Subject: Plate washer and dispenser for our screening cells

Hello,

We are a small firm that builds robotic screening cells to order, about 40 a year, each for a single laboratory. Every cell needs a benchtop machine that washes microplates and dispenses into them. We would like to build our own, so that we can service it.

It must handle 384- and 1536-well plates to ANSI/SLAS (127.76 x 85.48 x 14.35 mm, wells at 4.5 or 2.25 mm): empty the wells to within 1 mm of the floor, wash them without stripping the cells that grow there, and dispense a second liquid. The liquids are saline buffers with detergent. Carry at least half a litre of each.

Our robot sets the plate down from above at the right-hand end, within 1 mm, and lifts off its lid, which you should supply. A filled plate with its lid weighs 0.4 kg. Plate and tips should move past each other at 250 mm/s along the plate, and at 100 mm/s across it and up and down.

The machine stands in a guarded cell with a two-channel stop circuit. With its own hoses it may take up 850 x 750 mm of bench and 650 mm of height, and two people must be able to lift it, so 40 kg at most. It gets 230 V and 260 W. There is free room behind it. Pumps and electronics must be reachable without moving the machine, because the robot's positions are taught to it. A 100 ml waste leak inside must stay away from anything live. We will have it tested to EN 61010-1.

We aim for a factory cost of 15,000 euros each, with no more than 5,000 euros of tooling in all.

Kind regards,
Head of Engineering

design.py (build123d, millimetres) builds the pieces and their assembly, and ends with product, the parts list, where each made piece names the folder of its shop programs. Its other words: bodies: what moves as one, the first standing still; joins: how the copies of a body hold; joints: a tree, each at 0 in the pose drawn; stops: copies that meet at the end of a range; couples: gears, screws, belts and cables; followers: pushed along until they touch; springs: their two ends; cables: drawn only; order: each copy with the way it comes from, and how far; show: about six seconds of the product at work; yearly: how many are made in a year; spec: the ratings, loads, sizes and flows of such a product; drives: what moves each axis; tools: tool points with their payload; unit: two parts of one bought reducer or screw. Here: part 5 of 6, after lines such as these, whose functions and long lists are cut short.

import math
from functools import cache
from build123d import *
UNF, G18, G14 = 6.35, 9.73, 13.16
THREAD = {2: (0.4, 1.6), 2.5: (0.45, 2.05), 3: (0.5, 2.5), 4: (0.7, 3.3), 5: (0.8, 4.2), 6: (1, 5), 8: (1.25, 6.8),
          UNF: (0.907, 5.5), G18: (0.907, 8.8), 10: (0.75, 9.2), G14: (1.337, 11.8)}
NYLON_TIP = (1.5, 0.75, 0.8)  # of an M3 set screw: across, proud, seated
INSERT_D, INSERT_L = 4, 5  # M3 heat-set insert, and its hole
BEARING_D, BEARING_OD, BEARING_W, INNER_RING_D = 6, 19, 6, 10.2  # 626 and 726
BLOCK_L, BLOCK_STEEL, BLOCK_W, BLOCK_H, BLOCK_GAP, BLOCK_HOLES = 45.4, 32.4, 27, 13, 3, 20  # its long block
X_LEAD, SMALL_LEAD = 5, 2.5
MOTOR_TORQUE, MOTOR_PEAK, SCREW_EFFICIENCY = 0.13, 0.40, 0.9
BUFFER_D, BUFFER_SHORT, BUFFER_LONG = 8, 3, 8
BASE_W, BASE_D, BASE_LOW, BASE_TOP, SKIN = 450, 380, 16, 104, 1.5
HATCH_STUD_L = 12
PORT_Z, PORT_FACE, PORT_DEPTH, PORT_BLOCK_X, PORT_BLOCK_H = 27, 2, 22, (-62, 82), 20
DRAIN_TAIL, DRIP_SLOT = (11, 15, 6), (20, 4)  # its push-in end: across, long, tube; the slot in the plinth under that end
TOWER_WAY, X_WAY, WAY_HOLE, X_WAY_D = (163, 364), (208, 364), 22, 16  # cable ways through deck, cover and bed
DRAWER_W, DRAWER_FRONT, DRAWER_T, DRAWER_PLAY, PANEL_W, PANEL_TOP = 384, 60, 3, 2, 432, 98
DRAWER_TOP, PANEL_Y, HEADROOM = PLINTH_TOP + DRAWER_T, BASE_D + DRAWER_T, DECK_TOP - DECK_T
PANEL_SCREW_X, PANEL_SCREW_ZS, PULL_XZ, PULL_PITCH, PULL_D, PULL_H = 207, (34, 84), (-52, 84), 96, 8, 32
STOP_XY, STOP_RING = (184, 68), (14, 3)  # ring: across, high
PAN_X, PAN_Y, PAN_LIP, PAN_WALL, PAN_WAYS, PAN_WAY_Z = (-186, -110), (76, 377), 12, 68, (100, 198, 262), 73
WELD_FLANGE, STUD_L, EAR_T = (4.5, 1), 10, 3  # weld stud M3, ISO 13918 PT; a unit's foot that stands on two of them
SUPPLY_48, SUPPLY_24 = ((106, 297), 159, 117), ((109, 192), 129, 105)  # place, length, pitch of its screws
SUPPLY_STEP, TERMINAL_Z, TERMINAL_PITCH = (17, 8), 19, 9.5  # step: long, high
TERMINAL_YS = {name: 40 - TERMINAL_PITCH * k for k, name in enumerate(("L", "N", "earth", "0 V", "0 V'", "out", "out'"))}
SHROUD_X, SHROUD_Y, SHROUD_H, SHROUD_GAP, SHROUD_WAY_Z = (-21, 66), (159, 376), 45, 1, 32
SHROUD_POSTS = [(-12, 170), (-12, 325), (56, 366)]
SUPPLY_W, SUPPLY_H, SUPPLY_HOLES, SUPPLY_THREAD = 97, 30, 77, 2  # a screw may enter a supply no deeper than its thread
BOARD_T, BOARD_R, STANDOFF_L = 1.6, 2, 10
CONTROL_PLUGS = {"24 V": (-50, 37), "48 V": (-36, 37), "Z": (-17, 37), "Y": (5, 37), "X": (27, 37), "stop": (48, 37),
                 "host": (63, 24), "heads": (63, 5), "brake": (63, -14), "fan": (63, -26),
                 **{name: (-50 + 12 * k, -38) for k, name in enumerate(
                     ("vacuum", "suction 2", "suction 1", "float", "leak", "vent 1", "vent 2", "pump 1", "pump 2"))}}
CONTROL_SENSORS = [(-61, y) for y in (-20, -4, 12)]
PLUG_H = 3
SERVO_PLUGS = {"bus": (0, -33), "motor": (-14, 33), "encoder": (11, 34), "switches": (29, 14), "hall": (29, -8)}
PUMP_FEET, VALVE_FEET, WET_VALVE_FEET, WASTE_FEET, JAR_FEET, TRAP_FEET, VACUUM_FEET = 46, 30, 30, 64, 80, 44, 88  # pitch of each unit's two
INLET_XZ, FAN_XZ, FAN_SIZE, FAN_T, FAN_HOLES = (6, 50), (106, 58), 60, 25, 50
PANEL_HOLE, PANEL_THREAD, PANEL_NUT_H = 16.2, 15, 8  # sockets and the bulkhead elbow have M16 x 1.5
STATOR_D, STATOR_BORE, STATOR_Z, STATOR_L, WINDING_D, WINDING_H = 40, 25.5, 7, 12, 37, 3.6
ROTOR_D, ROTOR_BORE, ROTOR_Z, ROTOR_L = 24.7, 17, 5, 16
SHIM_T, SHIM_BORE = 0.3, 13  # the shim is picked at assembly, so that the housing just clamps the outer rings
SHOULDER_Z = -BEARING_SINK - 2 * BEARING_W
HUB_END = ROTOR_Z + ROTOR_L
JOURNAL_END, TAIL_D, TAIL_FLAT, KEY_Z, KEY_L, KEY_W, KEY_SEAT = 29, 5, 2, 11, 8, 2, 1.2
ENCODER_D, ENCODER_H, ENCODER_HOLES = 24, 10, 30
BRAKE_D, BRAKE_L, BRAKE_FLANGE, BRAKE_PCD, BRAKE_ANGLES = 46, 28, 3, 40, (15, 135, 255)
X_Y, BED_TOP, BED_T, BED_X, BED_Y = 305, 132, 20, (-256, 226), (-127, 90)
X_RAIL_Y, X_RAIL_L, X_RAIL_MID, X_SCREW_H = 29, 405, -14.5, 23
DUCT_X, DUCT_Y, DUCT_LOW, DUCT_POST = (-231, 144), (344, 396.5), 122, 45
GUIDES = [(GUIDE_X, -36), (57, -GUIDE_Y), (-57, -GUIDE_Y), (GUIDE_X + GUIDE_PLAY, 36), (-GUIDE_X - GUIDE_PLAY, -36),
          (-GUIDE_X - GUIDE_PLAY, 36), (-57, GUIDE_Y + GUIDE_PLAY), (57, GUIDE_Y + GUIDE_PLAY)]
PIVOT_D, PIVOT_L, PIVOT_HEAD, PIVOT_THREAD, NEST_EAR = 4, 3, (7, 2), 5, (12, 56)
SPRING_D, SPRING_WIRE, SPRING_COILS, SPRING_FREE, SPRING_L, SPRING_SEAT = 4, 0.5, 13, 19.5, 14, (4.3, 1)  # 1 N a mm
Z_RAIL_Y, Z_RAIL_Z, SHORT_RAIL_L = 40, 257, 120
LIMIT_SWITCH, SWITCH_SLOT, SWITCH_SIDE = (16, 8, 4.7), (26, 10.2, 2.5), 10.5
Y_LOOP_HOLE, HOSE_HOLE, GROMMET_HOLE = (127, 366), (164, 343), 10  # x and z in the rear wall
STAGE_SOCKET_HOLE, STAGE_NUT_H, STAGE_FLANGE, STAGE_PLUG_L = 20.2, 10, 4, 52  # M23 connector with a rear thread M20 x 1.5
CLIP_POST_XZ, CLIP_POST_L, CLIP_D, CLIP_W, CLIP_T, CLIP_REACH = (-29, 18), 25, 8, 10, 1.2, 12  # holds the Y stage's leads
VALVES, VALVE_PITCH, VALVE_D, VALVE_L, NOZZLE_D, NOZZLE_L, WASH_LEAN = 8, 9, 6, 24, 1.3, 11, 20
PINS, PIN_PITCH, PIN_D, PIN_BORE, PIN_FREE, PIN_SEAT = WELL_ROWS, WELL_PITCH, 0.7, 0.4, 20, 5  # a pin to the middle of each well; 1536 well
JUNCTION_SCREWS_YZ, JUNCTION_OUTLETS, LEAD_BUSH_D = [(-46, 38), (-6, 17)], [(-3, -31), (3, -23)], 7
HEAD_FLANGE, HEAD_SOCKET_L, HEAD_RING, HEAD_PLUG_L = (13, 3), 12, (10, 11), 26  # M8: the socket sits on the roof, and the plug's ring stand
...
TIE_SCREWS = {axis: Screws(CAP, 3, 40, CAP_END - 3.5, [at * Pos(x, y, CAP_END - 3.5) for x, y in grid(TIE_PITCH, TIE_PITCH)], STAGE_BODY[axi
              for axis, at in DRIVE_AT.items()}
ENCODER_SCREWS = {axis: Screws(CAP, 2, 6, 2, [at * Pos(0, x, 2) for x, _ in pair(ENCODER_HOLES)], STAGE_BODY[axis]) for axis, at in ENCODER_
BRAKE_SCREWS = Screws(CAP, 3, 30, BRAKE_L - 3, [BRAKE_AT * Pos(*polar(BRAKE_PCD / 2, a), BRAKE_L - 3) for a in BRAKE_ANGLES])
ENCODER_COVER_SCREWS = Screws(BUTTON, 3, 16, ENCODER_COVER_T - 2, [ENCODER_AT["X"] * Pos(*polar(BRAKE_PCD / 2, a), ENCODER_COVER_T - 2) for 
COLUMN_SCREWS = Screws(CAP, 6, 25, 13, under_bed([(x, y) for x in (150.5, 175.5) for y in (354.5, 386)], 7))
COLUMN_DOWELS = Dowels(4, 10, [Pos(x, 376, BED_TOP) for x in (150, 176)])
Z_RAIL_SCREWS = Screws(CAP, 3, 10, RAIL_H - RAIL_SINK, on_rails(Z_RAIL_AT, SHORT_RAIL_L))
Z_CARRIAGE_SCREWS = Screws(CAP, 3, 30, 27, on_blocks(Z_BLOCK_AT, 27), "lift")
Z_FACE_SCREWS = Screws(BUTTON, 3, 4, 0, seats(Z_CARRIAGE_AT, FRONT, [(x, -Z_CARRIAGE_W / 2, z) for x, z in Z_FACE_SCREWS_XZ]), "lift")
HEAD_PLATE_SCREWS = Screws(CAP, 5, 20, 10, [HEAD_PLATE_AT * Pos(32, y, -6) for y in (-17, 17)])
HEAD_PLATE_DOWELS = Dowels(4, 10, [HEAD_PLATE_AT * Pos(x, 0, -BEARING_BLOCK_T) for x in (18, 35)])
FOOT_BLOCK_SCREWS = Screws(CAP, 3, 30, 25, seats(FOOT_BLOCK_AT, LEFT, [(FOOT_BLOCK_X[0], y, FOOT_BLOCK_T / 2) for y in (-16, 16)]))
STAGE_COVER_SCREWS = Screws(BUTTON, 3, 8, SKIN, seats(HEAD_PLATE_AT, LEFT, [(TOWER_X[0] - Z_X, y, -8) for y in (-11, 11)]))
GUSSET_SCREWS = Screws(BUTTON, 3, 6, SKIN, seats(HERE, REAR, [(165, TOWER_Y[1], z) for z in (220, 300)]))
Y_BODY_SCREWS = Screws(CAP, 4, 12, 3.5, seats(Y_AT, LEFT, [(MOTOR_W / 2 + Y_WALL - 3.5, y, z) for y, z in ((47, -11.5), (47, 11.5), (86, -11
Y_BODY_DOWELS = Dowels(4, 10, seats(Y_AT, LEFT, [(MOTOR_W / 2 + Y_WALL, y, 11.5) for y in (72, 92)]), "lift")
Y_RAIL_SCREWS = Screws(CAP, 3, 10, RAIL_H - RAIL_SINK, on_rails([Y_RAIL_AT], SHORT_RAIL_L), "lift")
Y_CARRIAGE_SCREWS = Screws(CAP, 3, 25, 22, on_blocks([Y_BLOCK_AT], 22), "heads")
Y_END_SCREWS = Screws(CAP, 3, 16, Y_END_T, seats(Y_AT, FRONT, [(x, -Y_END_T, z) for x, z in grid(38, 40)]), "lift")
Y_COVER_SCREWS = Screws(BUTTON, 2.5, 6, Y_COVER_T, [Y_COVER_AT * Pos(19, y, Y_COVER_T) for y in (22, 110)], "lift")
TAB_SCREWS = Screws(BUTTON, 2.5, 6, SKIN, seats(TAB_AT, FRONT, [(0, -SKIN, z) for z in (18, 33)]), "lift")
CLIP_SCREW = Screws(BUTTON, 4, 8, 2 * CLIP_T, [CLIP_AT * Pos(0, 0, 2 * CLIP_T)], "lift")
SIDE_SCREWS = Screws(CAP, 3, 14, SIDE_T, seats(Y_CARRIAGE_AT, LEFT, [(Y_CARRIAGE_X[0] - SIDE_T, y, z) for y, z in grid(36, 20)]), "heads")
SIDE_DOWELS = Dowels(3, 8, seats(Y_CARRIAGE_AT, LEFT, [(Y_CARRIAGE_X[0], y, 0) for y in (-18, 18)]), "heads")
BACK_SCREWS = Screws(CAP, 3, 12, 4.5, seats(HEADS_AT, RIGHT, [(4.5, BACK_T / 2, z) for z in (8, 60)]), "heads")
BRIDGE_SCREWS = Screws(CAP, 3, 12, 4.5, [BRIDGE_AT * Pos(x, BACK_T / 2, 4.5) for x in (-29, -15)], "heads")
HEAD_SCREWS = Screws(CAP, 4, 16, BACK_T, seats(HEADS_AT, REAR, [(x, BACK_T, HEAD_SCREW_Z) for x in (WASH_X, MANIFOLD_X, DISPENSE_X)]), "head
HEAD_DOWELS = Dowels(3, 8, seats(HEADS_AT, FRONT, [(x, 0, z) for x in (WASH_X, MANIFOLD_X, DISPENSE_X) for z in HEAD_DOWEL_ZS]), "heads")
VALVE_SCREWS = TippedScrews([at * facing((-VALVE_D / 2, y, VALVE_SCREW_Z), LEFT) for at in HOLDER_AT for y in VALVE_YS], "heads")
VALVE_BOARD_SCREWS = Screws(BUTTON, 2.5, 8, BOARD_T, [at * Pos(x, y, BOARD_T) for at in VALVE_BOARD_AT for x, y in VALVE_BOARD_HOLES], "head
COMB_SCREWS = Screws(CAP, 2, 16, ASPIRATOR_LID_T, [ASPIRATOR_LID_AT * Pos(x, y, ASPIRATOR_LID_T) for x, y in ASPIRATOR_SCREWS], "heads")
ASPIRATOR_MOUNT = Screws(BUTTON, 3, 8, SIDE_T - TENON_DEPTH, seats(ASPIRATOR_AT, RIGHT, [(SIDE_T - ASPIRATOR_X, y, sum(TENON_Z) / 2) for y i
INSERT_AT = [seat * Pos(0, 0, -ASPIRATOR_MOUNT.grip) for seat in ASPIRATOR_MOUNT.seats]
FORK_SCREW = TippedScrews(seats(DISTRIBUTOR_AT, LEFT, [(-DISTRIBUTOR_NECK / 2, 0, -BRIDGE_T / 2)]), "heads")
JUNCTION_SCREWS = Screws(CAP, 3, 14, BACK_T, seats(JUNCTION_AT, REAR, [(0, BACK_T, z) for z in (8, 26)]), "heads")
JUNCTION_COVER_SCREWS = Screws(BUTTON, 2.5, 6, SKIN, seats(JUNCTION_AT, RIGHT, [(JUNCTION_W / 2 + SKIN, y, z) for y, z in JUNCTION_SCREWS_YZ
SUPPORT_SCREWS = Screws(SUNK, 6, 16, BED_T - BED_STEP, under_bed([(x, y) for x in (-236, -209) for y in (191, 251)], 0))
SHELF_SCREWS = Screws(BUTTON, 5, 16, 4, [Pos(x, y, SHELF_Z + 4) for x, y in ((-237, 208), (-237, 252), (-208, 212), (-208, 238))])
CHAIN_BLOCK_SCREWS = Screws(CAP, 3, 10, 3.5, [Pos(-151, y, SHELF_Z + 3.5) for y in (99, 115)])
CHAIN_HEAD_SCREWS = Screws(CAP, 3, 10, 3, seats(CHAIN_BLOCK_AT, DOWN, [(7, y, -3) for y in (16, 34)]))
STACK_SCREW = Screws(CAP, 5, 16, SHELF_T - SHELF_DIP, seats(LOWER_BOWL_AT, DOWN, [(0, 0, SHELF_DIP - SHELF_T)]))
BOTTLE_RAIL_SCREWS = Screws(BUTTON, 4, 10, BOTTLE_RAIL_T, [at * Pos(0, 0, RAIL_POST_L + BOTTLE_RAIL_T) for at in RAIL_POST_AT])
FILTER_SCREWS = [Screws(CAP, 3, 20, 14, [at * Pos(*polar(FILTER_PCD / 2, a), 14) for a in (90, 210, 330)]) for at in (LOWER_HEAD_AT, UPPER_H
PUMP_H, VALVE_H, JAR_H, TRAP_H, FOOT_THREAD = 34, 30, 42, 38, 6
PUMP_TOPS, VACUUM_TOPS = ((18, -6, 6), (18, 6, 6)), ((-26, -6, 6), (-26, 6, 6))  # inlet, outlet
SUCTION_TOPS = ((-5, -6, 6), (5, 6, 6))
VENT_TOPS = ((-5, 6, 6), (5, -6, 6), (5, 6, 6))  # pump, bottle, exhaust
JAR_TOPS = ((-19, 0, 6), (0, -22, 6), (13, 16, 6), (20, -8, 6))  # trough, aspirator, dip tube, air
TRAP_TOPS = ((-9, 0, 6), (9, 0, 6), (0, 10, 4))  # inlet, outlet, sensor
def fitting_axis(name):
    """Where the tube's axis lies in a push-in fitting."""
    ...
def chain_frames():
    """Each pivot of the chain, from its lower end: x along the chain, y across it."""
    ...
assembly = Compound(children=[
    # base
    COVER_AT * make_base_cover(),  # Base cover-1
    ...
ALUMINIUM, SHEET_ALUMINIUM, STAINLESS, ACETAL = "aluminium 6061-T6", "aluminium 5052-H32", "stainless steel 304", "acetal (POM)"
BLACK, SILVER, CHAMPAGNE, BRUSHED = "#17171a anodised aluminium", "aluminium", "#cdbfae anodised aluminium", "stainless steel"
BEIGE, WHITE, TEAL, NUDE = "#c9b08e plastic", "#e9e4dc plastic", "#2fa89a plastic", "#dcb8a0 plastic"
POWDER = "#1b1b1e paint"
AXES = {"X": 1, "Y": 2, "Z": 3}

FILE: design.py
MADE = {
    (ALUMINIUM, BLACK): ["Riser", "Port block", "Bed", "X motor block", "X idler block", "Nest base", "Nest", "Column", "Z head plate", "Z foot block",
                         "Z carriage", "Y body", "Y end plate", "Y carriage", "Back plate", "Shelf support", "Shelf", "Chain block", "Filter bowl",
                         "Lower filter head", "Upper filter head", "Filter neck", "Filter lid"],
    (ALUMINIUM, SILVER): ["Deck", "Post", "Motor housing", "Motor cap", "Encoder cover", "Saddle", "End housing", "Junction box"],
    (ALUMINIUM, CHAMPAGNE): ["Side plate", "Bridge"],
    (SHEET_ALUMINIUM, POWDER): ["Stage cover", "Gusset cover"],
    (STAINLESS, BRUSHED): ["Base cover", "X cover", "Duct cover", "Y cover", "Plate lid", "Nest spring", "Release cam", "Base hatch"],
    ("stainless steel 303", BRUSHED): ["Rotor hub"],
    ("stainless steel 420", BRUSHED): ["Guide pin"],
    (ACETAL, WHITE): ["Runner", "Drawer guide"],
    ("stainless steel 316", BRUSHED): ["Aspirator pin", "Manifold stub", "Wet pan", "Pan front", "Pan rear", "Filter screen"],
    ("steel DC01", POWDER): ["Plinth"],
    ("brass C260", "brass"): ["Brass tab"],
    ("PPSU", BEIGE): ["Valve holder", "Wash manifold", "Distributor", "Aspirator body", "Aspirator lid"],  # PPSU stands for PEEK
    ("PP", BEIGE): ["Trough"],
    (ACETAL, "black plastic"): ["Bottle cap", "Pusher"],
    ("rubber EPDM", "black rubber"): ["Aspirator gasket", "Hatch gasket"],
    ("FR4", "green"): ["Control board", "Servo board", "Valve board"],
    (SHEET_ALUMINIUM, SILVER): ["Drawer", "Mains shroud"], (SHEET_ALUMINIUM, BLACK): ["Junction cover", "Bottle rail"]}


def bought(name, material, finish, grams, threads=None, **more):
    return {"bought": name, "material": material, "finish": finish, "grams": grams, **({"threads": threads} if threads else {}), **more}


def male(d, z0, z1, pitch=None):
    return [{"male": True, "d": d, "pitch": pitch or THREAD[d][0], "from": [0, 0, z0], "to": [0, 0, z1]}]


def female(d, points, z0, z1):
    return [{"male": False, "d": d, "pitch": THREAD[d][0], "from": [x, y, z0], "to": [x, y, z1]} for x, y in points]


def ball_screw(axis):
    d, lead = NUT_SIZE[axis][0], X_LEAD if axis == "X" else SMALL_LEAD
    name = f"ball screw and nut {d} x {lead}, thread {THREAD_L[axis]} long, ends machined"
    return {f"{axis} ball screw": bought(name, "bearing steel", "bright steel", round(0.0058 * d * d * THREAD_L[axis] + 15), male(BEARING_D, JOURNAL_END, HUB_END - 3, 0.75)),
            f"{axis} ball nut": bought(name, "bearing steel", "grey steel", 120 if axis == "X" else 22)}


def rail(piece, length):
    name = f"profile rail and carriage miniature 12, long, {length} long, 3.72 kN"
    return {piece: bought(name, "bearing steel", "ground steel", round(0.65 * length)),
            f"{piece} block": bought(name, "bearing steel", "ground steel", 54, female(3, grid(BLOCK_HOLES, BLOCK_HOLES), BLOCK_H, BLOCK_H - 3.5))}


def fitting(piece, finish, material="PBT and nickel-plated brass"):
    thread, thread_l, _, body, axis, _, tube = FITTINGS[piece]
    kind = {BANJO: "banjo elbow", "Drain elbow": "bulkhead elbow"}.get(piece, "swivel elbow" if axis else "fitting")
    name = f"push-in {kind} {({G14: 'G1/4', G18: 'G1/8', 5: 'M5'})[thread]} for {tube} mm tube" + f", {DRAIN_TAIL[2]} mm behind" * (piece == "Drain elbow")
    parts = {f"{piece} collar": bought(name, "acetal", TEAL, 1)} if piece in COLLARED else {}
    return {piece: bought(name, material, finish, round(body * body / (36 if material == "PP" else 14)), male(thread, 0, -thread_l)), **parts}


def unit(name, material, finish, grams, feet=None):
    """feet: the pitch of its tapped holes, if it has no ears."""
    return bought(f"{name}, push-in ports for 6 mm tube", material, finish, grams, feet and female(3, pair(feet), 0, FOOT_THREAD))


def socket_thread(d, z0, z1):
    return [{**male(d, z0, z1, 1)[0], "male": False}]


def tube_nut(name, size, finish):
    return bought(name, "PEEK", finish, 1, male(size[0], 0, -size[1]))


MOTOR = f"frameless brushless motor {STATOR_D} x {STATOR_L}, bore {ROTOR_BORE}, 48 V 1.5 A, {MOTOR_TORQUE} N m"
ENCODER, BRAKE = "optical kit encoder 1000 lines with index and commutation, 5 V 0.1 A", "spring-applied brake 0.5 N m, 24 V 0.2 A, bore 5"
BUFFER_BOTTLE = "pressure-rated coated glass bottle 750 ml, neck 33-430, with aqueous buffer"  # the user fills the bottles
TIPPED = "set screw with nylon tip M3 x 8, socket 1.5"
UNION = "reducing Y union, push-in, 10 to 8 and 6 mm"
THRUST = "angular contact ball bearing 726, 6 x 19 x 6, shielded"

BOUGHT = {
    **{name: {"bought": kind["bought"], "material": "stainless steel A2", "finish": BRUSHED} for name, kind in Set.every.items() if kind["bought"]},
    "Standoff": {"bought": f"STANDOFF M3x{STANDOFF_L}"}, "Clinch nut": {"bought": "CLINCH M3"}, "Earth stud": {"bought": "STUD M4x12"},
    "Nut M4": {"bought": "ISO4032 M4"}, "Panel nut": {"bought": "ISO4035 M16x1.5"}, "Hub nut": {"bought": "ISO10511 M6x0.75"},
    "Coupling nut": {"bought": "ISO4035 M12x1.5"}, "Stage socket nut": {"bought": "ISO4035 M20x1.5"}, "Insert M3": {"bought": f"INSERT M3x{INSERT_L}"},
    "Lock nut M4": {"bought": "ISO10511 M4"}, "Washer M4": {"bought": "ISO7089 M4"}, "Stop stud": {"bought": "STUD M4x12"},
    "Pan stud": {"bought": f"STUD M3x{STUD_L}"}, "Vent stud": {"bought": "STUD M3x12"}, "Pan standoff": {"bought": f"STANDOFF M3x{PANEL_Y - PAN_Y[1]}"},
    **{piece: {"bought": norm, "material": "stainless steel A4", "finish": BRUSHED} for piece, norm in (("Lock nut M3", "ISO10511 M3"), ("Washer M3", "ISO7089 M3"))},
    "Weld stud": bought(f"weld stud M3 x {STUD_L}, ISO 13918 PT, stainless A4", "stainless steel 316", BRUSHED, 0.52, male(3, 2, STUD_L)),
    "Hatch stud": bought(f"flush-head clinch stud M3 x {HATCH_STUD_L}, hardened, for stainless sheet", "stainless steel 420", BRUSHED, 0.66, male(3, 0, HATCH_STUD_L - SKIN)),
    "Stop ring": bought(f"round spacer M4 x {STOP_RING[1]}, plain, outside {STOP_RING[0]}", "PA66", WHITE, 0.5),
    "Shroud post": bought(f"hexagon standoff M3 x {SHROUD_H}, female-female, 5.5 across flats", "brass", "nickel", 9,
                          female(3, [(0, 0)], 0, 8) + female(3, [(0, 0)], SHROUD_H, SHROUD_H - 8)),
    "Pivot screw": bought(f"low-head shoulder screw {PIVOT_D} x {PIVOT_L}, M3", "stainless steel 303", BRUSHED, 1.1, male(3, 0, -PIVOT_THREAD)),
    "Tipped set screw": bought(TIPPED, "stainless steel A2", BRUSHED, 0.28, male(3, NYLON_TIP[1], TippedScrews.length)), "Nylon tip": bought(TIPPED, "PA66", WHITE, 0.003),
    "Shim": bought(f"shim ring {SHIM_BORE} x {BEARING_OD} x {SHIM_T}, steel, DIN 988", "spring steel", "steel", 0.4),
    "Neck stud": {"bought": "ROD M5x35"}, "Magnet": {"bought": "MAGNET 4x2"},
    "Idler inner ring": {"bought": "BEARING 626"}, "Idler outer ring": {"bought": "BEARING 626"},
    "Short buffer": {"bought": f"FOOT {BUFFER_D}x{BUFFER_SHORT}"}, "Long buffer": {"bought": f"FOOT {BUFFER_D}x{BUFFER_LONG}"},
    "Bowl ring": {"bought": f"ORING 44x{RING_CORD}"}, "Lid ring": {"bought": f"ORING 8x{RING_CORD}"},
    "Foot": bought("rubber foot with stud 30 x 15, M8 x 20, 40 kg", "rubber on a steel plate", "black rubber", 26, male(8, 0, 20)),
    "Earth tag": bought("ring terminal M4 for 1.5 mm2", "tinned copper", "tin", 1),
    "Motor supply": bought("enclosed power supply 100-240 V to 48 V 3.3 A, 150 W, with terminal cover", "aluminium case", "aluminium", 480, female(3, grid(SUPPLY_48[2], SUPPLY_HOLES), 0, SUPPLY_THREAD)),
    "Control supply": bought("enclosed power supply 100-240 V to 24 V 4.5 A, 108 W, with terminal cover", "aluminium case", "aluminium", 340, female(3, grid(SUPPLY_24[2], SUPPLY_HOLES), 0, SUPPLY_THREAD)),
    "Air pump": unit("diaphragm air pump 24 V 5 W, 1 bar, with inlet filter and relief valve", "PPS and steel", "dark grey plastic", 90, PUMP_FEET),
    "Vacuum pump": unit("diaphragm vacuum pump 24 V 14 W, 6 l/min", "PPS and steel", "dark grey plastic", 330),
    "Waste pump": unit("self-priming diaphragm liquid pump 24 V 4 W, 0.3 l/min, with bypass relief valve at 1 bar", "PPS and steel", "dark grey plastic", 70),
    "Vent valve": unit("3/2 solenoid valve 24 V 2.5 W, vents when off", "PPS and steel", "black plastic", 60),
    "Suction valve": unit("2/2 media-separated solenoid valve 24 V 2.5 W, shut when off", "PPS and steel", "black plastic", 60),
    "Waste jar": unit("liquid separator 100 ml with screw lid, float switch and dip tube", "PP", WHITE, 90),
    "Trap": unit("overflow trap 20 ml with screw lid and hydrophobic filter", "PP", WHITE, 25),
    "Drawer handle": bought(f"bow handle {PULL_D} x {PULL_PITCH}, M4", "aluminium", "aluminium", 18, female(4, pair(PULL_PITCH), 0, 10)),
    "Leak sensor": bought("optical leak sensor 24 V 15 mA, with a fixing ear", "PFA", "black plastic", 6),
    "Mains inlet": bought("IEC C14 mains inlet with filter, two-pole switch and fuses T4 A, 250 V", "PA6", "black plastic", 55),
    "Fan": bought("axial fan 60 x 60 x 25, ribbed frame, 24 V 2 W, 38 m3/h", "PBT", "black plastic", 64),
    # Host and stop have different codings, so that neither plug enters the other's socket.
    **{piece: bought(f"M12 {coding} panel socket, 5 poles, rear thread M16 x 1.5", "nickel-plated brass", "nickel", 18, male(16, 0, -PANEL_THREAD, 1.5) + socket_thread(12, 4, -5))
       for piece, coding in (("Signal socket", "A"), ("Stop socket", "B"))},
    **{piece: bought(f"moulded M12 {coding} plug, 5 poles, on its cord", "PUR and nickel-plated brass", "dark grey plastic", 15, male(12, 0, -8.5, 1))
       for piece, coding in (("Host plug", "A"), ("Stop plug", "B"))},
    "Stage socket": bought("M23 panel socket, 19 poles, 8 A, rear thread M20 x 1.5", "nickel-plated brass", "nickel", 45,
                           male(20, 0, -PANEL_THREAD, 1.5) + male(23, STAGE_FLANGE, STAGE_FLANGE + 10, 1)),
    "Stage plug": bought("M23 cable plug, 19 poles, 8 A, with a clamp for four leads", "nickel-plated brass", "nickel", 75, socket_thread(23, 0, 10.5)),
    "Head socket": bought("M8 A panel socket, front mounting, 4 poles, 30 V 3 A, thread M10 x 0.75", "nickel-plated brass", "nickel", 8,
                          male(10, 0, -HEAD_SOCKET_L) + socket_thread(8, HEAD_FLANGE[1], HEAD_FLANGE[1] - 7)),
    "Head plug": bought("moulded M8 A plug, 4 poles, 30 V 3 A, on its cord", "PUR and nickel-plated brass", "#5a3626 plastic", 7, male(8, 0, -6.5, 1)),
    "Waste coupling": bought("push-in bulkhead coupling for 6 mm tube, M12 x 1.5", "PP", WHITE, 4, male(12, 0, -PANEL_THREAD, 1.5)),
    "Stator": bought(MOTOR, "laminated silicon steel and copper", "copper", 82), "Rotor": bought(MOTOR, "steel ring with neodymium magnets", "nickel", 29),
    "Key": bought("parallel key DIN 6885 A 2 x 2 x 8", "steel C45", "steel", 0.3),
    "Thrust inner ring": bought(THRUST, "bearing steel", "bright steel", 2.5), "Thrust outer ring": bought(THRUST, "bearing steel", "bright steel", 6),
    "Encoder": bought(ENCODER, "PBT", "black plastic", 8), "Encoder disc": bought(ENCODER, "aluminium and glass", "aluminium", 2),
    "Brake": bought(BRAKE, "steel", "zinc steel", 230, female(2, [(0, x) for x, _ in pair(ENCODER_HOLES)], BRAKE_L, BRAKE_L - 6)),
    "Brake disc": bought(BRAKE, "steel with friction lining", "grey steel", 20),
    **ball_screw("X"), **ball_screw("Y"), **ball_screw("Z"), **rail("Long rail", X_RAIL_L), **rail("Short rail", SHORT_RAIL_L),
    "Hall switch": bought("Hall switch 12 V 10 mA, normally closed, flat", "PBT", "grey steel", 3),
    "Limit switch": bought("flat inductive limit switch {} x {} x {}, 12 V 10 mA, normally closed".format(*LIMIT_SWITCH), "PBT", "black plastic", 2),
    "Plate sensor": bought("reflective light sensor 24 V 15 mA", "PBT", "black plastic", 2),
    "Thermostat": bought("bimetal thermostat, opens at 80 C, 24 V 1 A", "steel case", "bright steel", 6),
    "Duct post": bought(f"hexagon standoff M3 x {DUCT_POST}, male and female", "brass", "nickel", 9, male(3, 0, -6) + female(3, [(0, 0)], DUCT_POST, DUCT_POST - 8)),
    "Clip post": bought(f"hexagon standoff M4 x {CLIP_POST_L}, male and female", "brass", "nickel", 8, male(4, 0, -8) + female(4, [(0, 0)], CLIP_POST_L, CLIP_POST_L - 8)),
    "Rail post": bought(f"hexagon standoff M4 x {RAIL_POST_L}, male and female", "brass", "nickel", 32, male(4, 0, -8) + female(4, [(0, 0)], RAIL_POST_L, RAIL_POST_L - 8)),
    "P-clip": bought(f"nylon P-clip {CLIP_D} mm, {CLIP_W} wide, M4, black", "PA6", "black plastic", 0.8),
    "Cable tie": bought("cable tie 2.5 x 100, nylon, 80 N", "PA66", "black plastic", 0.3, flexible=True),
    "Tube post": bought("hexagon standoff M3 x 30, male", "stainless steel", BRUSHED, 6, male(3, 0, -6)),
    "Duct thumb screw": bought("thumb screw M3 x 8, high head", "brass", "brass", 6, male(3, 0, -8)),
    "Trough thumb screw": bought("thumb screw M4 x 32, high head", "stainless steel", "nickel", 13, male(4, 0, -32)),
    "Socket thumb screw": bought("thumb screw M3 x 5", "stainless steel", "nickel", 2, male(3, 0, -5)),
    "Wing screw": bought("wing screw DIN 316 M4 x 20", "brass", "brass", 5, male(4, 0, -20)),
    "Microplate": bought("384-well microplate, ANSI/SLAS", "PS", "black plastic", 65, prop=True),
    "Grommet": bought(f"rubber grommet for a {GROMMET_HOLE} mm hole", "rubber EPDM", "black rubber", 0.5),
    "Bulkhead elbow": bought("bulkhead elbow M16 x 1.5, push-in for 6 mm tube, barb for 8 mm hose", "PP", WHITE, 5, male(16, 0, PANEL_THREAD, 1.5)),
    "Base grommet": bought(f"rubber grommet for a {WAY_HOLE} mm hole", "rubber EPDM", "black rubber", 2),
    "Hose bush": bought(f"push-in grommet bush for a {HOSE_BUSH_D} mm hole", "rubber EPDM", "black rubber", 0.5),
    "Lead bush": bought(f"push-in grommet bush for a {LEAD_BUSH_D} mm hole", "rubber EPDM", "black rubber", 0.2),
    "Terminal block": bought("spring terminal block, 10 poles, 24 V 4 A, adhesive foot", "PA6 and copper", "dark grey plastic", 5),
    "Lock washer": bought("toothed lock washer DIN 6798 A 4.3", "stainless steel A2", BRUSHED, 0.1),
    "Wash valve": bought(f"micro solenoid dispense valve 24 V 0.5 W, 0.2 mm nozzle leaning {WASH_LEAN} degrees", "stainless steel 316 and PEEK", BRUSHED, 3),
    "Dispense valve": bought("micro solenoid dispense valve 24 V 0.5 W, 0.2 mm straight nozzle", "stainless steel 316 and PEEK", BRUSHED, 3),
    "Liquid elbow": bought("swivel elbow 1/4-28 with face seal, barb and nut for 3/16 inch soft tube", "PEEK", BEIGE, 1, male(UNF, 0, -8)),
    "Dip nut": tube_nut("check valve 1/4-28 with face seal, opens at 2 kPa, barb and nut for 3/16 inch soft tube, barbed tail", DIP_NUT, BEIGE),
    "Air nut": tube_nut("adapter 1/4-28 with face seal for 4 mm tube", AIR_NUT, BEIGE), "Port plug": tube_nut("port plug 1/4-28 with face seal", PORT_PLUG, BEIGE),
    "Purge valve": tube_nut("inlet check valve 1/4-28 with face seal for 4 mm tube, opens at 20 kPa", PURGE_NUT, BEIGE),
    "Twin nut": tube_nut("one-piece Y fitting 1/4-28 with face seal, barbs for 1/8 inch and 2.5 mm bore", TWIN_NUT, BEIGE),
    "Purge tail": bought(f"silicone tube {AIR_D} x {AIR_BORE}, {TAIL_L} long", "silicone", WHITE, 0.2),
    "Check valve": bought("miniature inline duckbill check valve, barbs for 2.5 mm bore, opens at 20 kPa", "PP", "#2a2320 plastic", 0.4),
    "Vacuum nut": tube_nut("adapter 1/4-28 with face seal for 6 mm tube", VACUUM_NUT, BEIGE),
    "Branch nut": tube_nut("one-piece coned fitting M3 for 1/16 inch tube", BRANCH_NUT, BEIGE),
    "Y fitting": bought("push-in Y fitting M5 for two 4 mm tubes", "PBT and nickel-plated brass", "dark grey plastic", 6, male(5, 0, -4)),
    "Service socket": bought("panel socket, 10 poles, 3.5 mm pitch", "PA6", WHITE, 4),
    "Chain": bought(f"three-way flexing energy chain {CHAIN_W} x {CHAIN_H}, {CHAIN_LINKS} links, with end brackets", "PA6-GF30", "black plastic", 210),
    "Bottle": bought(BUFFER_BOTTLE, "glass", "clear", 430),
    "Reagent": bought(BUFFER_BOTTLE, "water", "clear", 370),
    "Cap seal": bought(f"flat seal {NECK_SIZE} x {NECK_BORE} x {SEAL_T}", "rubber EPDM", "black rubber", 1),
    "Dip tube": bought(f"silicone tube {TUBE_D} x {DIP_BORE}, {DIP_L} long", "silicone", "clear", 2.3),
    "Inlet frit": bought(f"glass solvent inlet filter {FRIT_D} x {FRIT_L}, 40 micron, barb for 1/8 inch bore", "glass", "clear", 1),
    "Purge filter": bought("inline membrane air filter 0.2 micron, nylon housing, push-in ends for 4 mm tube, adhesive foot", "PA6", WHITE, 3),
    "Vent cock": bought("miniature vent cock M5 with lever", "brass", "brass", 7, male(5, 0, -4)),
    "Membrane": bought("PTFE membrane filter 47 mm on a PP backing, 0.2 micron", "PTFE", WHITE, 0.2),
    "Spare membranes": bought("pack of PTFE membrane filters 47 mm", "PTFE", WHITE, 3, prop=True),
    **fitting("Trough elbow", WHITE, "PP"), **fitting("Drain elbow", NUDE, "PP"), **fitting("Air elbow", NUDE), **fitting("Tap elbow", "nickel"),
    **fitting("Break elbow", "nickel"), **fitting("Shelf elbow", WHITE), **fitting("Elbow M5x4", NUDE), **fitting("Elbow M5x6", WHITE),
    **fitting("Fitting M5x4", NUDE), **fitting("Shelf fitting", "nickel"),
    "Inline filter": bought("inline vacuum breaker with air filter, opens at 20 kPa, push-in ends for 6 mm tube", "PP", "#b9bcbc plastic", 14),
    "Union": bought(UNION, "PP", NUDE, 16), **{f"Union collar {tube}": bought(UNION, "acetal", TEAL, 0.7) for tube in UNION_PORTS}}


def copies(piece, count, first=1):
    return [f"{piece}-{k}" for k in range(first, first + count)]


def one(*pieces):
    return [f"{piece}-1" for piece in pieces]


def of(axis, *pieces):
    """An axis's copies of the pieces that all three drives have."""
    return [f"{piece}-{AXES[axis]}" for piece in pieces]


def thrust(axis, ring):
    return copies(f"Thrust {ring} ring", 2, 2 * AXES[axis] - 1)


def fasteners(body):
    return [f"{name}-{k + 1}" for name, kind in Set.every.items() for k, on in enumerate(kind["bodies"]) if on == body]


def spindle(axis):
    return [f"{axis} ball screw-1", *of(axis, "Rotor hub", "Rotor", "Key", "Hub nut", "Idler inner ring", "Encoder disc"), *thrust(axis, "inner")]


VALVE_NAMES = [copies("Wash valve", VALVES), copies("Dispense valve", VALVES)]
BODIES = {
    "frame": one("Plinth"),
    "nest": [*one("Saddle", "X ball nut", "Nest base", "Nest", "Pivot screw", "Nest spring", "Magnet", "Trough", "Trough thumb screw", "Trough elbow", "Trough elbow collar"),
             *copies("Long rail block", 4), *copies("Guide pin", len(GUIDES)), *fasteners("nest")],
    "pusher": one("Pusher"), "lid": one("Plate lid"), "plate": one("Microplate"),
    "lift": [*one("Z carriage", "Z ball nut", "Y body", "Y end plate", "Y cover", "Brass tab", "Clip post", "P-clip", "Short rail"), *copies("Short rail block", 2, 2),
             *of("Y", "Motor housing", "Motor cap", "Shim", "Stator", "Encoder", "Idler outer ring"), *thrust("Y", "outer"), *copies("Limit switch", 2),
             "Short buffer-2", "Long buffer-2", *fasteners("lift")],
    "heads": [*one("Y carriage", "Y ball nut", "Short rail block", "Side plate", "Back plate", "Bridge", "Wash manifold", "Port plug", "Purge valve", "Distributor", "Twin nut",
                   "Purge tail", "Check valve", "Tube post", "Aspirator body", "Aspirator gasket", "Aspirator lid", "Vacuum nut", "Junction box", "Junction cover", "Terminal block", "Head socket", "Head plug",
                   "Hose bush", "Service socket", "Socket thumb screw", "Plate sensor"), *copies("Lead bush", 2),
              *copies("Valve holder", 2), *copies("Valve board", 2), *VALVE_NAMES[0], *VALVE_NAMES[1], *copies("Liquid elbow", 2), *copies("Branch nut", VALVES),
              *copies("Aspirator pin", PINS), *copies("Manifold stub", VALVES), *copies("Insert M3", 2), *fasteners("heads")],
    "x screw": spindle("X"), "y screw": spindle("Y"), "z screw": spindle("Z") + one("Brake disc")}


def join(how, pieces, to):
    return [[piece, to, how] for piece in pieces]


DRAWER_STUDS = [*copies("Standoff", len(STANDOFF_AT)), *copies("Earth stud", 2, 3), *copies("Stop stud", 2), *copies("Pan stud", 2), *copies("Vent stud", len(VENT_STUD_AT))]
COVER_NUTS, WELD_STUDS = copies("Clinch nut", len(COVER_CLINCH_AT), 3), copies("Weld stud", len(WELD_STUD_AT))
HATCH_STUDS = copies("Hatch stud", len(HATCH_STUD_AT))
VENT_NUTS, HATCH_NUTS = ([copies(piece, len(studs), len(STUD_WASHER_AT) + first) for piece in ("Washer M3", "Lock nut M3")]
                         for studs, first in ((VENT_STUD_AT, 1), (HATCH_STUD_AT, len(VENT_STUD_AT) + 1)))
UNION_COLLARS = [f"Union collar {tube}-1" for tube in UNION_PORTS]
JOINS = [
    ["Earth stud-1", "Plinth-1", "press"], *join("press", DRAWER_STUDS + copies("Clinch nut", 2) + copies("Pan standoff", 2), "Drawer-1"), *join("press", [*COVER_NUTS, *HATCH_STUDS, "Earth stud-2"], "Base cover-1"),
    *join("press", X_DOWELS.names + COLUMN_DOWELS.names, "Bed-1"), *join("press", TONGUE_DOWELS.names, "Saddle-1"),
    *join("press", SUPPORT_DOWELS.names + copies("Guide pin", len(GUIDES)), "Nest-1"), *join("press", HEAD_PLATE_DOWELS.names, "Column-1"),
    *join("press", Y_BODY_DOWELS.names, "Z carriage-1"), *join("press", SIDE_DOWELS.names, "Y carriage-1"), *join("press", HEAD_DOWELS.names, "Back plate-1"),
    *[j for axis in AXES for j in ([*of(axis, "Stator", "Motor housing"), "glue"], [*of(axis, "Rotor", "Rotor hub"), "glue"],
                                   *join("press", of(axis, "Idler inner ring", "Encoder disc"), f"{axis} ball screw-1"))],
    *[[f"Short buffer-{k + 1}", on, "glue"] for k, on in enumerate(one("X idler block", "Y end plate", "Z foot block", "Z head plate"))],
    ["Long buffer-1", "X motor block-1", "glue"], ["Long buffer-2", "Y body-1", "glue"],
    *join("weld", one("Pan front", "Pan rear") + WELD_STUDS, "Wet pan-1"),  # TIG, and capacitor discharge
    *join("press", one("Twin nut", "Check valve"), "Purge tail-1"), *join("snap", copies("Grommet", 2, 5), "Mains shroud-1"),
    ["Plate sensor-1", "Side plate-1", "glue"], ["Thermostat-1", "Motor housing-1", "glue"], ["Magnet-1", "Nest base-1", "glue"],
    *join("glue", copies("Aspirator pin", PINS), "Aspirator body-1"), *join("snap", copies("Grommet", 3), "Stage cover-1"),
    *join("glue", copies("Manifold stub", VALVES), "Wash manifold-1"), *[[f"Dip tube-{k}", f"{end}-{k}", "press"] for k in (1, 2, 3) for end in ("Dip nut", "Inlet frit")],
    *join("rests", [*copies("Bottle", 2), "Spare membranes-1"], "Shelf-1"),
    *join("snap", copies("Base grommet", 2), "Base cover-1"), ["Terminal block-1", "Junction box-1", "glue"], *join("snap", copies("Base grommet", len(PAN_WAYS), 3), "Wet pan-1"),
    ["Purge filter-1", "Column-1", "glue"], *join("press", copies("Lead bush", 2), "Junction box-1"),
    ["Hose bush-1", "Back plate-1", "press"], ["Grommet-4", "Gusset cover-1", "snap"], *join("press", copies("Insert M3", 2), "Aspirator body-1"),
    *join("solder", VALVE_NAMES[0], "Valve board-1"), *join("solder", VALVE_NAMES[1], "Valve board-2"),
    *join("press", UNION_COLLARS, "Union-1"), *[[*one(f"{name} collar", name), "press"] for name in COLLARED]]  # a release collar is captive in its elbow and slides a little


def vector(v):
    return [round(c, 3) for c in v]


def way_of(place):
    return vector(Plane(place).z_dir)


def fit(names, way, travel, **more):
    return {"put": [names] if isinstance(names, str) else names, "from": list(way), "travel": travel, **more}


def drive_in(*sets):
    """Each set of screws or dowels goes in along its own axis."""
    return [fit(s.names, way_of(s.seats[0]), s.length + 2) for s in sets]


def each(names, at, travel):
    return [fit(name, way_of(place), travel) for name, place in zip(names, at)]


def group(name, first, *steps):
    return {"group": name, "steps": [{"put": [first] if isinstance(first, str) else first}, *steps]}


def motor_groups(axis):
    out = way_of(DRIVE_AT[axis])
    return [group(f"{axis} stator", of(axis, "Motor housing"), fit(of(axis, "Stator"), out, 30)),
            group(f"{axis} rotor", of(axis, "Rotor hub"), fit(of(axis, "Rotor"), out, 20))]


def idler_step(axis):
    """The far bearing is pressed on while the screw's tail is still bare, and can stand on the anvil."""
    return fit(of(axis, "Idler inner ring", "Idler outer ring"), way_of(DRIVE_AT[axis] * Rot(X=180)), 10)


def motor_steps(axis):
    """Bearings, motor, brake and encoder go over the screw's tail."""
    out, reach = way_of(DRIVE_AT[axis]), TAIL_END[axis] - SHOULDER_Z + 2
    brake = [fit(one("Brake", "Brake disc"), out, reach), *drive_in(BRAKE_SCREWS)] if axis == "Z" else []
    return [*[fit(list(rings), out, reach) for rings in zip(thrust(axis, "inner"), thrust(axis, "outer"))],
            fit(of(axis, "Shim"), out, reach), fit(of(axis, "Key"), vector(Plane(DRIVE_AT[axis]).x_dir), 4), fit(f"@{axis} stator", out, reach), fit(f"@{axis} rotor", out, reach),
            fit(of(axis, "Hub nut"), out, reach), fit(of(axis, "Motor cap"), out, reach), *drive_in(TIE_SCREWS[axis]), *brake,
            fit(of(axis, "Encoder", "Encoder disc"), out, 12), *drive_in(ENCODER_SCREWS[axis])]


def valve_head(k):
    screws = slice(k * VALVES, (k + 1) * VALVES)
    return group(f"head {k + 1}", f"Valve holder-{k + 1}", fit(f"Valve board-{k + 1}", UP, 10), fit(VALVE_BOARD_SCREWS.names[2 * k:2 * k + 2], UP, 10),
                 fit(VALVE_NAMES[k], UP, 35), fit(VALVE_SCREWS.names[screws] + VALVE_SCREWS.tips[screws], LEFT, 12))

def bottle_steps(k):
    """The front bottle has one dip tube and two air ports, the rear one two dip tubes and one air port."""
    return [group(f"cap {k}", f"Bottle cap-{k}", fit(f"Cap seal-{k}", DOWN, 22), fit(copies("Dip nut", k, k) + copies("Air nut", 3 - k, 2 * k - 1), UP, 23),
                  fit(copies("Dip tube", k, k), DOWN, 22), fit(copies("Inlet frit", k, k), DOWN, 10)),
            group(f"bottle {k}", [f"Bottle-{k}", f"Reagent-{k}"],
                  {"put": [f"@cap {k}"], "path": [[0, 0, 4 * NECK_PITCH], [0, 0, DIP_L + FRIT_L]], "lead": NECK_PITCH, "at": vector(BOTTLE_AT[k - 1].position)})]


def fittings(*pieces):
    return [fit([name, *one(f"{piece} collar") * (piece in COLLARED)], way_of(at), 12 + (PORT_DEPTH + DRAIN_TAIL[1]) * (piece == "Drain elbow"))
            for piece in pieces for name, at in zip(copies(piece, len(FITTING_AT[piece])), FITTING_AT[piece])]


def earth(k):
    return [fit(f"{piece}-{k}", way_of(EARTH_TAG_AT[k - 1]), 15) for piece in ("Earth tag", "Lock washer", "Nut M4")]


# Cables, hoses and their ties go in with the pieces that they join
ORDER = [
    # base
    group("tray", "Plinth-1", fit("Earth stud-1", DOWN, 15), *earth(1), fit("Port block-1", UP, 10), *drive_in(PORT_SCREWS),
          fittings("Elbow M5x4")[1], *fittings("Elbow M5x6")[2:], *fittings("Drain elbow"), fit("Y fitting-1", UP, 8), fit("Bulkhead elbow-1", DOWN, 25), fit("Panel nut-3", UP, 22),
          fit(copies("Runner", 2) + copies("Drawer guide", 2), UP, 10), *drive_in(RUNNER_SCREWS, KEEPER_SCREWS)),
    group("cover", "Base cover-1", fit(HATCH_STUDS, DOWN, 15), *each(COVER_NUTS, COVER_CLINCH_AT, 5), fit("Earth stud-2", REAR, 15), *earth(2), *earth(5), fit(copies("Base grommet", 2), UP, 8),
          fit(copies("Hatch gasket", 2), UP, 12), fit(copies("Base hatch", 2), UP, 12), *[fit(names, UP, 10) for names in HATCH_NUTS]),
    group("top", "Deck-1", fit(copies("Post", 4), DOWN, 10), *drive_in(POST_SCREWS), fit("@cover", UP, 100)),
    group("weldment", "Wet pan-1", fit(WELD_STUDS, UP, 70), fit(one("Pan front", "Pan rear"), UP, 70)),
    group("pan", "@weldment", fit(copies("Base grommet", len(PAN_WAYS), 3), RIGHT, 8)),
    group("shroud", "Mains shroud-1", fit(copies("Grommet", 2, 5), LEFT, 8)),
    group("drawer", "Drawer-1", fit(DRAWER_STUDS, DOWN, 15), fit(copies("Clinch nut", 2), FRONT, 5), fit(copies("Pan standoff", 2), REAR, 8), *earth(3), *earth(4),
          fit(one("Drawer handle", "Mains inlet", "Signal socket", "Stop socket"), REAR, 30), *drive_in(PULL_HANDLE_SCREWS, INLET_SCREWS), fit(copies("Panel nut", 2), FRONT, 20),
          fit("Fan-1", FRONT, 10), *drive_in(FAN_SCREWS), fit(copies("Washer M4", 4), FRONT, 12), fit(copies("Lock nut M4", 4), FRONT, 12),
          fit("@pan", UP, 80), *drive_in(PAN_SCREWS), fit([*one("Vacuum pump", "Waste pump", "Waste jar", "Trap", "Leak sensor"), *copies("Suction valve", 2)], UP, 70),
          fit(copies("Washer M3", len(STUD_WASHER_AT)), UP, 10), fit(copies("Lock nut M3", len(STUD_WASHER_AT)), UP, 10),
          fit(copies("Waste coupling", 3), REAR, 20), fit(copies("Coupling nut", 3), FRONT, 15),
          fit([*one("Motor supply", "Control supply"), *copies("Air pump", 2), *copies("Vent valve", 2), *copies("Shroud post", len(SHROUD_POSTS))], UP, 70),
          *drive_in(SUPPLY_SCREWS, DRY_SCREWS), *[fit(names, UP, 10) for names in VENT_NUTS], fit("@shroud", UP, 70), *drive_in(SHROUD_SCREWS),
          {"put": ["Control board-1", *copies("Servo board", 3)], "path": [[0, 0, 12], [0, -20, 0], [0, 0, 50]]}, *drive_in(BOARD_SCREWS)),
    # X stage
    *motor_groups("X"), *motor_groups("Y"), *motor_groups("Z"),
    group("x idler", "X idler block-1", fit("Short buffer-1", RIGHT, 5)), group("x motor block", "X motor block-1", fit("Long buffer-1", LEFT, 10)),
    group("x drive", "Saddle-1", *drive_in(TONGUE_DOWELS), fit(one("X ball screw", "X ball nut"), RIGHT, 360), *drive_in(NUT_SCREWS["X"]), idler_step("X"),
          fit("@x motor block", RIGHT, 70), *motor_steps("X"), fit("Encoder cover-1", RIGHT, 15), *drive_in(ENCODER_COVER_SCREWS), fit("Thermostat-1", FRONT, 10),
          fit("@x idler", LEFT, 15)),
    group("bed", "Bed-1", *drive_in(X_DOWELS, COLUMN_DOWELS), fit(copies("Long rail", 2), UP, 10), *drive_in(X_RAIL_SCREWS), fit(copies("Long rail block", 4), RIGHT, 150),
          fit(copies("Hall switch", 4), UP, 10), *drive_in(X_SWITCH_SCREWS), fit(copies("Duct post", 2), UP, 10),
          fit("@x drive", UP, 50), *drive_in(X_MOTOR_BLOCK_SCREWS, X_IDLER_SCREWS, SADDLE_SCREWS), fit("X cover-1", UP, 40), *drive_in(X_COVER_SCREWS),
          fit("Release cam-1", UP, 10), *drive_in(RELEASE_SCREWS),
          fit(one("End housing", "Column", "Shelf support"), UP, 60), *drive_in(END_HOUSING_SCREWS, COLUMN_SCREWS, SUPPORT_SCREWS)),
    # The drawer gets its stops before the top goes on. It is drawn out again while the leads of the axes are plugged to its boards.
    {"put": ["@tray"]}, fit("@drawer", REAR, BASE_D - DRAWER_FRONT + 5), fit(copies("Stop ring", 2), UP, 12), fit(copies("Lock nut M4", 2, 5), UP, 12),
    fit("@top", UP, 100), fit(copies("Foot", 4), DOWN, 25), fit(copies("Riser", 4), UP, 10), fit("@bed", UP, 20), *drive_in(BED_SCREWS),
    fit("Duct cover-1", REAR, 60), *drive_in(DUCT_SCREWS), fit(copies("Duct thumb screw", 2), UP, 10),
    # nest and trough
    group("nest base", "Nest base-1", fit("Magnet-1", DOWN, 5)),
    group("nest", "Nest-1", fit(copies("Guide pin", len(GUIDES)), UP, 10), *drive_in(SUPPORT_DOWELS), *drive_in(PUSH_SCREWS),
          fit("Nest spring-1", REAR, SPRING_L), fit("Pusher-1", REAR, 15), fit("Pivot screw-1", UP, 12)),
    fit("@nest base", FRONT, 100), *drive_in(TONGUE_SCREWS), {"put": ["@nest"], "path": [[0, 0, 3], [0, -110, 0]]}, *drive_in(PULL_SCREWS),
    fit("Trough-1", UP, 30), *drive_in(TROUGH_SCREWS), fit("Trough thumb screw-1", UP, 35), *fittings("Trough elbow"),
    # tower
    group("z head", "Z head plate-1", fit("Short buffer-4", DOWN, 5)), group("z foot", "Z foot block-1", fit("Short buffer-3", UP, 5)),
    group("z drive", "Z carriage-1", *drive_in(Y_BODY_DOWELS, Z_FACE_SCREWS), fit(one("Z ball screw", "Z ball nut"), UP, 70), *drive_in(NUT_SCREWS["Z"]), idler_step("Z"),
          fit("@z head", UP, 100), *motor_steps("Z"), fit("@z foot", DOWN, 15)),
    *drive_in(HEAD_PLATE_DOWELS), fit(copies("Short rail", 2, 2), LEFT, 10), *drive_in(Z_RAIL_SCREWS), fit(copies("Limit switch", 2, 3), LEFT, 10), *drive_in(Z_SWITCH_SCREWS),
    fit(copies("Short rail block", 2, 2), UP, 125), {"put": ["@z drive"], "path": [[0, 0, 8], [-70, 0, 0]]}, *drive_in(HEAD_PLATE_SCREWS, FOOT_BLOCK_SCREWS, Z_CARRIAGE_SCREWS),
    group("stage cover", "Stage cover-1", fit(copies("Grommet", 3), LEFT, 8), fit("Stage socket-1", REAR, 20), fit("Stage socket nut-1", FRONT, 15), fit(copies("Cable tie", 2), RIGHT, 10)),
    group("gusset cover", "Gusset cover-1", fit("Grommet-4", REAR, 8)),
    fit("@stage cover", LEFT, 60), *drive_in(STAGE_COVER_SCREWS), fit("Purge filter-1", RIGHT, 20), fit("@gusset cover", RIGHT, 60), *drive_in(GUSSET_SCREWS),
    # Y stage
    group("y drive", "Y carriage-1", *drive_in(SIDE_DOWELS), fit(one("Y ball screw", "Y ball nut"), REAR, 130), *drive_in(NUT_SCREWS["Y"]), idler_step("Y")),
    group("y end", "Y end plate-1", fit("Short buffer-2", REAR, 5)),
    fit("Y body-1", LEFT, 20), *drive_in(Y_BODY_SCREWS), fit("Short rail-1", LEFT, 50), *drive_in(Y_RAIL_SCREWS), fit(copies("Limit switch", 2), LEFT, 50), *drive_in(Y_SWITCH_SCREWS),
    fit("Long buffer-2", LEFT, 20), fit("Short rail block-1", FRONT, 115), fit("@y drive", FRONT, 200), *drive_in(Y_CARRIAGE_SCREWS), *motor_steps("Y"),
    fit("@y end", FRONT, 15), *drive_in(Y_END_SCREWS),
    fit("Y cover-1", UP, 10), *drive_in(Y_COVER_SCREWS), fit("Brass tab-1", FRONT, 10), *drive_in(TAB_SCREWS),
    fit("Clip post-1", REAR, 10), fit("P-clip-1", REAR, 10), *drive_in(CLIP_SCREW), fit("Stage plug-1", REAR, 12),
    # heads
    valve_head(0), valve_head(1),
    group("aspirator", "Aspirator body-1", fit(copies("Insert M3", 2), RIGHT, 8), fit(copies("Aspirator pin", PINS), DOWN, 8), fit("Aspirator gasket-1", UP, 5), fit("Aspirator lid-1", UP, 10),
          *drive_in(COMB_SCREWS), fit("Vacuum nut-1", UP, 10)),
    group("manifold", "Wash manifold-1", fit(copies("Manifold stub", VALVES), LEFT, 5), fit([*copies("Liquid elbow", 2), "Port plug-1"], FRONT, 10), fit("Purge valve-1", UP, 10)),
    group("distributor", "Distributor-1", fit("Twin nut-1", UP, 10), *[fit(name, way_of(TAIL_AT), 10) for name in one("Purge tail", "Check valve")],
          fit("Tube post-1", DOWN, 8), *each(copies("Branch nut", VALVES), BRANCHES, 10)),
    group("junction", "Junction box-1", {"put": copies("Lead bush", 2), "path": [[0, 0, 5], [20, 0, 0]]},
          fit("Head socket-1", UP, HEAD_SOCKET_L + 5), fit("Terminal block-1", RIGHT, 20), fit("Service socket-1", FRONT, 12),
          fit("Socket thumb screw-1", LEFT, 8), fit("Junction cover-1", RIGHT, 5), *drive_in(JUNCTION_COVER_SCREWS)),
    group("heads", "Back plate-1", *drive_in(HEAD_DOWELS), fit("Hose bush-1", REAR, 10), fit("Side plate-1", RIGHT, 10), *drive_in(BACK_SCREWS), fit("Plate sensor-1", DOWN, 5),
          fit("@head 2", FRONT, 100), fit("@manifold", FRONT, 100), fit("@head 1", FRONT, 100), *drive_in(HEAD_SCREWS), fit("@aspirator", FRONT, 100), *drive_in(ASPIRATOR_MOUNT),
          fit("@junction", FRONT, 60), *drive_in(JUNCTION_SCREWS), fit("Bridge-1", UP, 10), *drive_in(BRIDGE_SCREWS), fit("@distributor", FRONT, 40), fit(FORK_SCREW.names + FORK_SCREW.tips, LEFT, 14)),
    fit("@heads", LEFT, 30), *drive_in(SIDE_SCREWS), fit("Head plug-1", UP, 15),
    # shelf
    *[group(f"filter {k}", f"Filter bowl-{k}", fit(f"Filter screen-{2 * k - 1}", UP, 5), fit(f"Membrane-{k}", UP, 5), fit(f"Filter screen-{2 * k}", UP, 5),
            fit(f"Bowl ring-{k}", UP, 5), fit(head, UP, 10), *drive_in(FILTER_SCREWS[k - 1]))
      for k, head in ((1, "Lower filter head-1"), (2, "Upper filter head-1"))],
    group("stack", "@filter 1", fit("Neck stud-1", UP, 8), fit("Filter neck-1", UP, 35), fit("@filter 2", UP, 12), fit("Lid ring-1", UP, 5), fit("Filter lid-1", UP, 10),
          fit(copies("Wing screw", 3), UP, 22), *each(copies("Vent cock", len(COCK_AT)), COCK_AT, 8), fittings("Elbow M5x4")[0], *fittings("Elbow M5x6")[:2], *fittings("Fitting M5x4")),
    group("shelf", "Shelf-1", fit("Chain block-1", DOWN, 10), *drive_in(CHAIN_BLOCK_SCREWS), *fittings("Shelf elbow", "Shelf fitting"), fit(copies("Rail post", len(RAIL_POSTS)), UP, 10),
          fit("Bottle rail-1", UP, 10), *drive_in(BOTTLE_RAIL_SCREWS), fit("@stack", UP, 10), *drive_in(STACK_SCREW)),
    fit("@shelf", UP, 30), *drive_in(SHELF_SCREWS), fit("Chain-1", LEFT, 60), *drive_in(CHAIN_FOOT_SCREW, CHAIN_HEAD_SCREWS),
    *fittings("Tap elbow", "Air elbow", "Break elbow"), fit("Inline filter-1", FRONT, 30), fit(["Union-1", *UNION_COLLARS], FRONT, 30),
    *drive_in(PANEL_SCREWS), fit(one("Host plug", "Stop plug"), REAR, 12),
    *bottle_steps(1), *bottle_steps(2), fit(["@bottle 2"], UP, 20), fit(["@bottle 1"], UP, 20), fit("Spare membranes-1", UP, 10),
    fit("Microplate-1", UP, 20), fit("Plate lid-1", UP, 15)]

# ---------------------------------------------------------------- cables and hoses
# Mains, 100-240 V 2.6 A: inlet (switch, two fuses) -> motor supply and control supply; earth -> both supplies and the drawer -> cover stud -> plinth stud.
#   Mains stays under the earthed shroud, on the drawer's dry side, also while the drawer is out; nothing above the deck carries more than 48 V.
# 48 V 3.3 A: motor supply -> controller's 5 A fuse -> plugs X, Y, Z (with RS-485) -> servo boards -> motors, 1.5 A, 4.6 A peak. No relay switches it.
# Gate line, 48 V 15 mA: by a 0.25 A fuse through both stop relays -> the same plugs -> a 12 V converter of its own on each servo board -> its gate drivers,
#   whose capacitor lasts 40 ms for braking.
# 24 V 4.5 A: control supply -> controller -> fan 0.1 A, float and leak sensor; through the stop relays -> brake 0.2 A, air pumps 2 x 0.2 A,
#   vacuum pump 0.6 A and waste pump 0.2 A on one output, four solenoid valves 0.1 A each, and, by a 0.63 A fuse,
#   the head cable -> junction box -> two valve boards -> 16 valves, 20 mA each.
# 12 V 0.5 A and 5 V 0.5 A: made on each servo board -> its switches, 10 mA each, and its encoder, 0.1 A. They stay on through a stop, so no axis loses its place.
# Inputs: limit switches, X zone switches and X thermostat -> that axis's servo board; plate sensor -> dispense valve board;
#   float and leak sensor -> controller.
# Each RS-485 pair has a TVS array at its plug, and fail-safe receivers. Sockets that are alike on one board have the same pin-out.
# Stop: two channels, fused at 0.5 A, run by the stop cord through the guard and stop button of the cell that the machine stands in, and feed
#   two force-guided relays. Opening either takes the torque off the drives, sets the brake, stops the pumps and vents the bottles.
#   The relays pull in again only on a reset, and only if both have dropped
# Front bottle, reagent, 35 kPa: pump 2 -> vent valve 2 -> grey hose -> upper filter -> cap; frit -> dip tube -> check valve in the cap -> twin nut -> distributor -> dispense valves.
# Rear bottle, wash liquid, 35 kPa: pump 1 -> vent valve 1 -> air port -> lower filter -> cap; two frits and dip tubes -> check valves in the cap -> manifold -> wash valves.
# Purging: each head also gets the other bottle's air, filtered to 0.2 micron, through a check valve that stays shut while both bottles are under pressure.
#   Venting one bottle shuts its liquid's check valve, and that air blows its head dry through whichever valves are opened.
# Waste: trough or aspirator -> its suction valve -> jar; air -> trap -> vacuum pump -> exhaust coupling; liquid -> waste pump -> waste coupling.
# The three liquid lines are soft polyurethane, 85 Shore A: over all Y and Z they put 0.08 N m at most on a bottle, which tips at 0.28.
# Tubes are held by collets or ferrules, or pushed onto barbs and stubs; they are drawn only as far as each mouth
POWER, SIGNAL, EARTH, PFA, AIR_TUBE, HOSE = "black rubber", "dark grey plastic", "#8fae2b plastic", "#e6dcd6 plastic tube", "#b4b6b8 plastic hose", "#0d0d0f plastic hose"
SOFT_TUBE, CORES = "#e6dcd6 plastic tube, soft polyurethane", {"L": "#6b4226 plastic", "N": "#2f62b8 plastic", "earth": EARTH}
BEND, LEAD_D, CORD_D, SUPPLY_LEAD_D = 3.3, 3, 4, 5.5  # bend radius, in diameters; sheathed cables of 3 x 0.14, 2 x 0.25 and 2 x 0.75 mm2


def end(place, out=True):
    """A cable's point and direction at a mouth, as it leaves or as it arrives."""
    return place.position, Plane(place).z_dir * (1 if out else -1)


def mouth(piece, k=0, out=True):
    return end(FITTING_AT[piece][k] * fitting_axis(piece) * Pos(0, 0, FITTINGS[piece][5] - 1), out)


def nut_mouth(place, size, out=True):
    return end(place * Pos(0, 0, size[3] - 1), out)


def laid(d, *corners):
    """Points and directions of a cable that runs straight from corner to corner, with an arc at each."""
    corners = [Vector(c) for c in corners]
    ways = [(b - a).normalized() for a, b in zip(corners, corners[1:])]
    points = [(corners[0], ways[0])]
    for corner, a, b in zip(corners[1:], ways, ways[1:]):
        reach = BEND * d * math.tan(math.radians(a.get_angle(b)) / 2)
        points += [(corner - a * reach, a), (corner + b * reach, b)]
    points.append((corners[-1], ways[-1]))
    return [p for p, q in zip(points, points[1:]) if (q[0] - p[0]).length > 0.5] + points[-1:]


def cable(d, finish, *parts):
    """parts: points, points with directions, or lists of these; a body's name carries the points that follow it."""
    body, rows = "frame", []
    for part in parts:
        if isinstance(part, str):
            body = part
            continue
        for p in part if isinstance(part, list) else [part]:
            rows.append([body, Vector(p[0]), Vector(p[1])] if len(p) == 2 else [body, Vector(p), None])
    for before, row, after in zip(rows, rows[1:], rows[2:]):
        if row[2] is None:
            row[2] = (row[1] - before[1]).normalized() + (after[1] - row[1]).normalized()
    return {"d": d, "finish": finish, "through": [[on, vector(p), vector(way.normalized())] for on, p, way in rows]}


def wire(d, finish, *corners):
    return cable(d, finish, laid(d, *corners))


def level(point, z):
    return *tuple(point)[:2], z


def over(d, finish, a, b, z, *via):
    """Up from one terminal or barb, across at one level, and down to the other."""
    return wire(d, finish, a, level(a, z), *[level(p, z) for p in via], level(b, z), b)


def on(place, xy, z):
    return tuple((place * Pos(*xy, z)).position)


def plug(name, axis=None):
    return on(SERVO_AT[axis], SERVO_PLUGS[name], BOARD_T + PLUG_H) if axis else on(CONTROL_AT, CONTROL_PLUGS[name], BOARD_T + PLUG_H)


def ports(place, tops, height):
    return [on(place, (x, y), height + COLLAR_L) for x, y, _ in tops]


def terminal(k, name, above=0):
    return on(SUPPLY_AT[k], (8 - (SUPPLY_48, SUPPLY_24)[k][1] / 2, TERMINAL_YS[name]), TERMINAL_Z + above)


def mains(k, name, x):
    """One core from the inlet's tab, along the bay and level into its terminal; k: the supply."""
    (_, y, z), lane, high = terminal(k, name), x - 3 * k, INLET_Z + (-6, 10)[k]
    return wire(2.5, CORES[name], (lane, INLET_Y, high), *[(lane, y + 30, high)] * k, (lane, y, z), terminal(k, name))


def low_voltage(k, name):
    """From a supply's output, through the shroud's grommet and over the servo boards to the controller."""
    start, (x, y, z), to = terminal(k, "out", above=1), SHROUD_WAY_AT[k].position, plug(name)
    return wire(SUPPLY_LEAD_D, POWER, start, (start[0] - 16, y, start[2]), (x + 14, y, z), (x - 16 - 20 * k, y, z), level(to, z), to)


def in_chain(y, links):
    return [(f.origin + f.y_dir * y, f.x_dir) for f in chain_frames()[:links + 1]]


COLUMN_LANES = ("Y encoder", "Z high", "Z low", "Z motor", "brake", "heads", "Z encoder", "purge", "Y switches")


def up_column(lead):
    """A lead's place in the column's bore: the Y motor's in the middle, the others round it."""
    return tuple(c + e for c, e in zip(TOWER_WAY, polar(6.3, 40 + 40 * COLUMN_LANES.index(lead)))) if lead in COLUMN_LANES else TOWER_WAY


CROSSINGS = ("X motor", "X encoder", "thermostat", "X 0", "X 1", "X 2", "X 3", "Y switches", "Y encoder", "Y motor", "Z low", "Z high", "Z encoder", "Z motor")


def across(start, lead, z):
    """Up from a plug. A servo board's lead crosses the shroud in a lane of its own, far enough forward to give the drawer its slack."""
    if lead not in CROSSINGS:
        return [start, level(start, z)]
    k = CROSSINGS.index(lead)
    high = DRAWER_TOP + SHROUD_H + 7 + 4.5 * (k % 2)
    return [start, level(start, high), (SHROUD_X[1] + 8, 180 + 5 * k, high)]


def to_column(start, lead, z, top):
    return [*across(start, lead, z), level(up_column(lead), z), level(up_column(lead), top)]


def to_x_way(start, lead, xy, z):
    return [*across(start, lead, z), (xy[0] - 32, xy[1] - 36, z), level(xy, z)]


PUMP_PORTS, WASTE_PORTS = [ports(at, PUMP_TOPS, PUMP_H) for at in AIR_PUMP_AT], ports(WASTE_PUMP_AT, PUMP_TOPS, PUMP_H)
VENT_PORTS, SUCTION_PORTS = [ports(at, VENT_TOPS, VALVE_H) for at in VENT_AT], [ports(at, SUCTION_TOPS, VALVE_H) for at in SUCTION_AT]
DRAIN_MOUTH = on(FITTING_AT["Drain elbow"][0], (0, 0), 1 - PORT_DEPTH - DRAIN_TAIL[1])
TEE_PORTS = [on(TEE_AT, xy, TEE_H - 1) for xy in pair(TEE_PITCH)]
JAR_PORTS, TRAP_PORTS, VACUUM_PORTS = ports(JAR_AT, JAR_TOPS, JAR_H), ports(TRAP_AT, TRAP_TOPS, TRAP_H), ports(VACUUM_AT, VACUUM_TOPS, PUMP_H)
SENSOR_PORTS = [on(CONTROL_AT, xy, BOARD_T + 6) for xy in CONTROL_SENSORS]
INLET_X, INLET_Y, INLET_Z = INLET_XZ[0], PANEL_Y - 24, INLET_XZ[1]
EARTH_ENDS = [on(at, (14, 0), 2) for at in EARTH_TAG_AT]
X_SCREW_Z, UNDER_BED = BED_TOP + X_SCREW_H, BASE_TOP + LEAD_D / 2
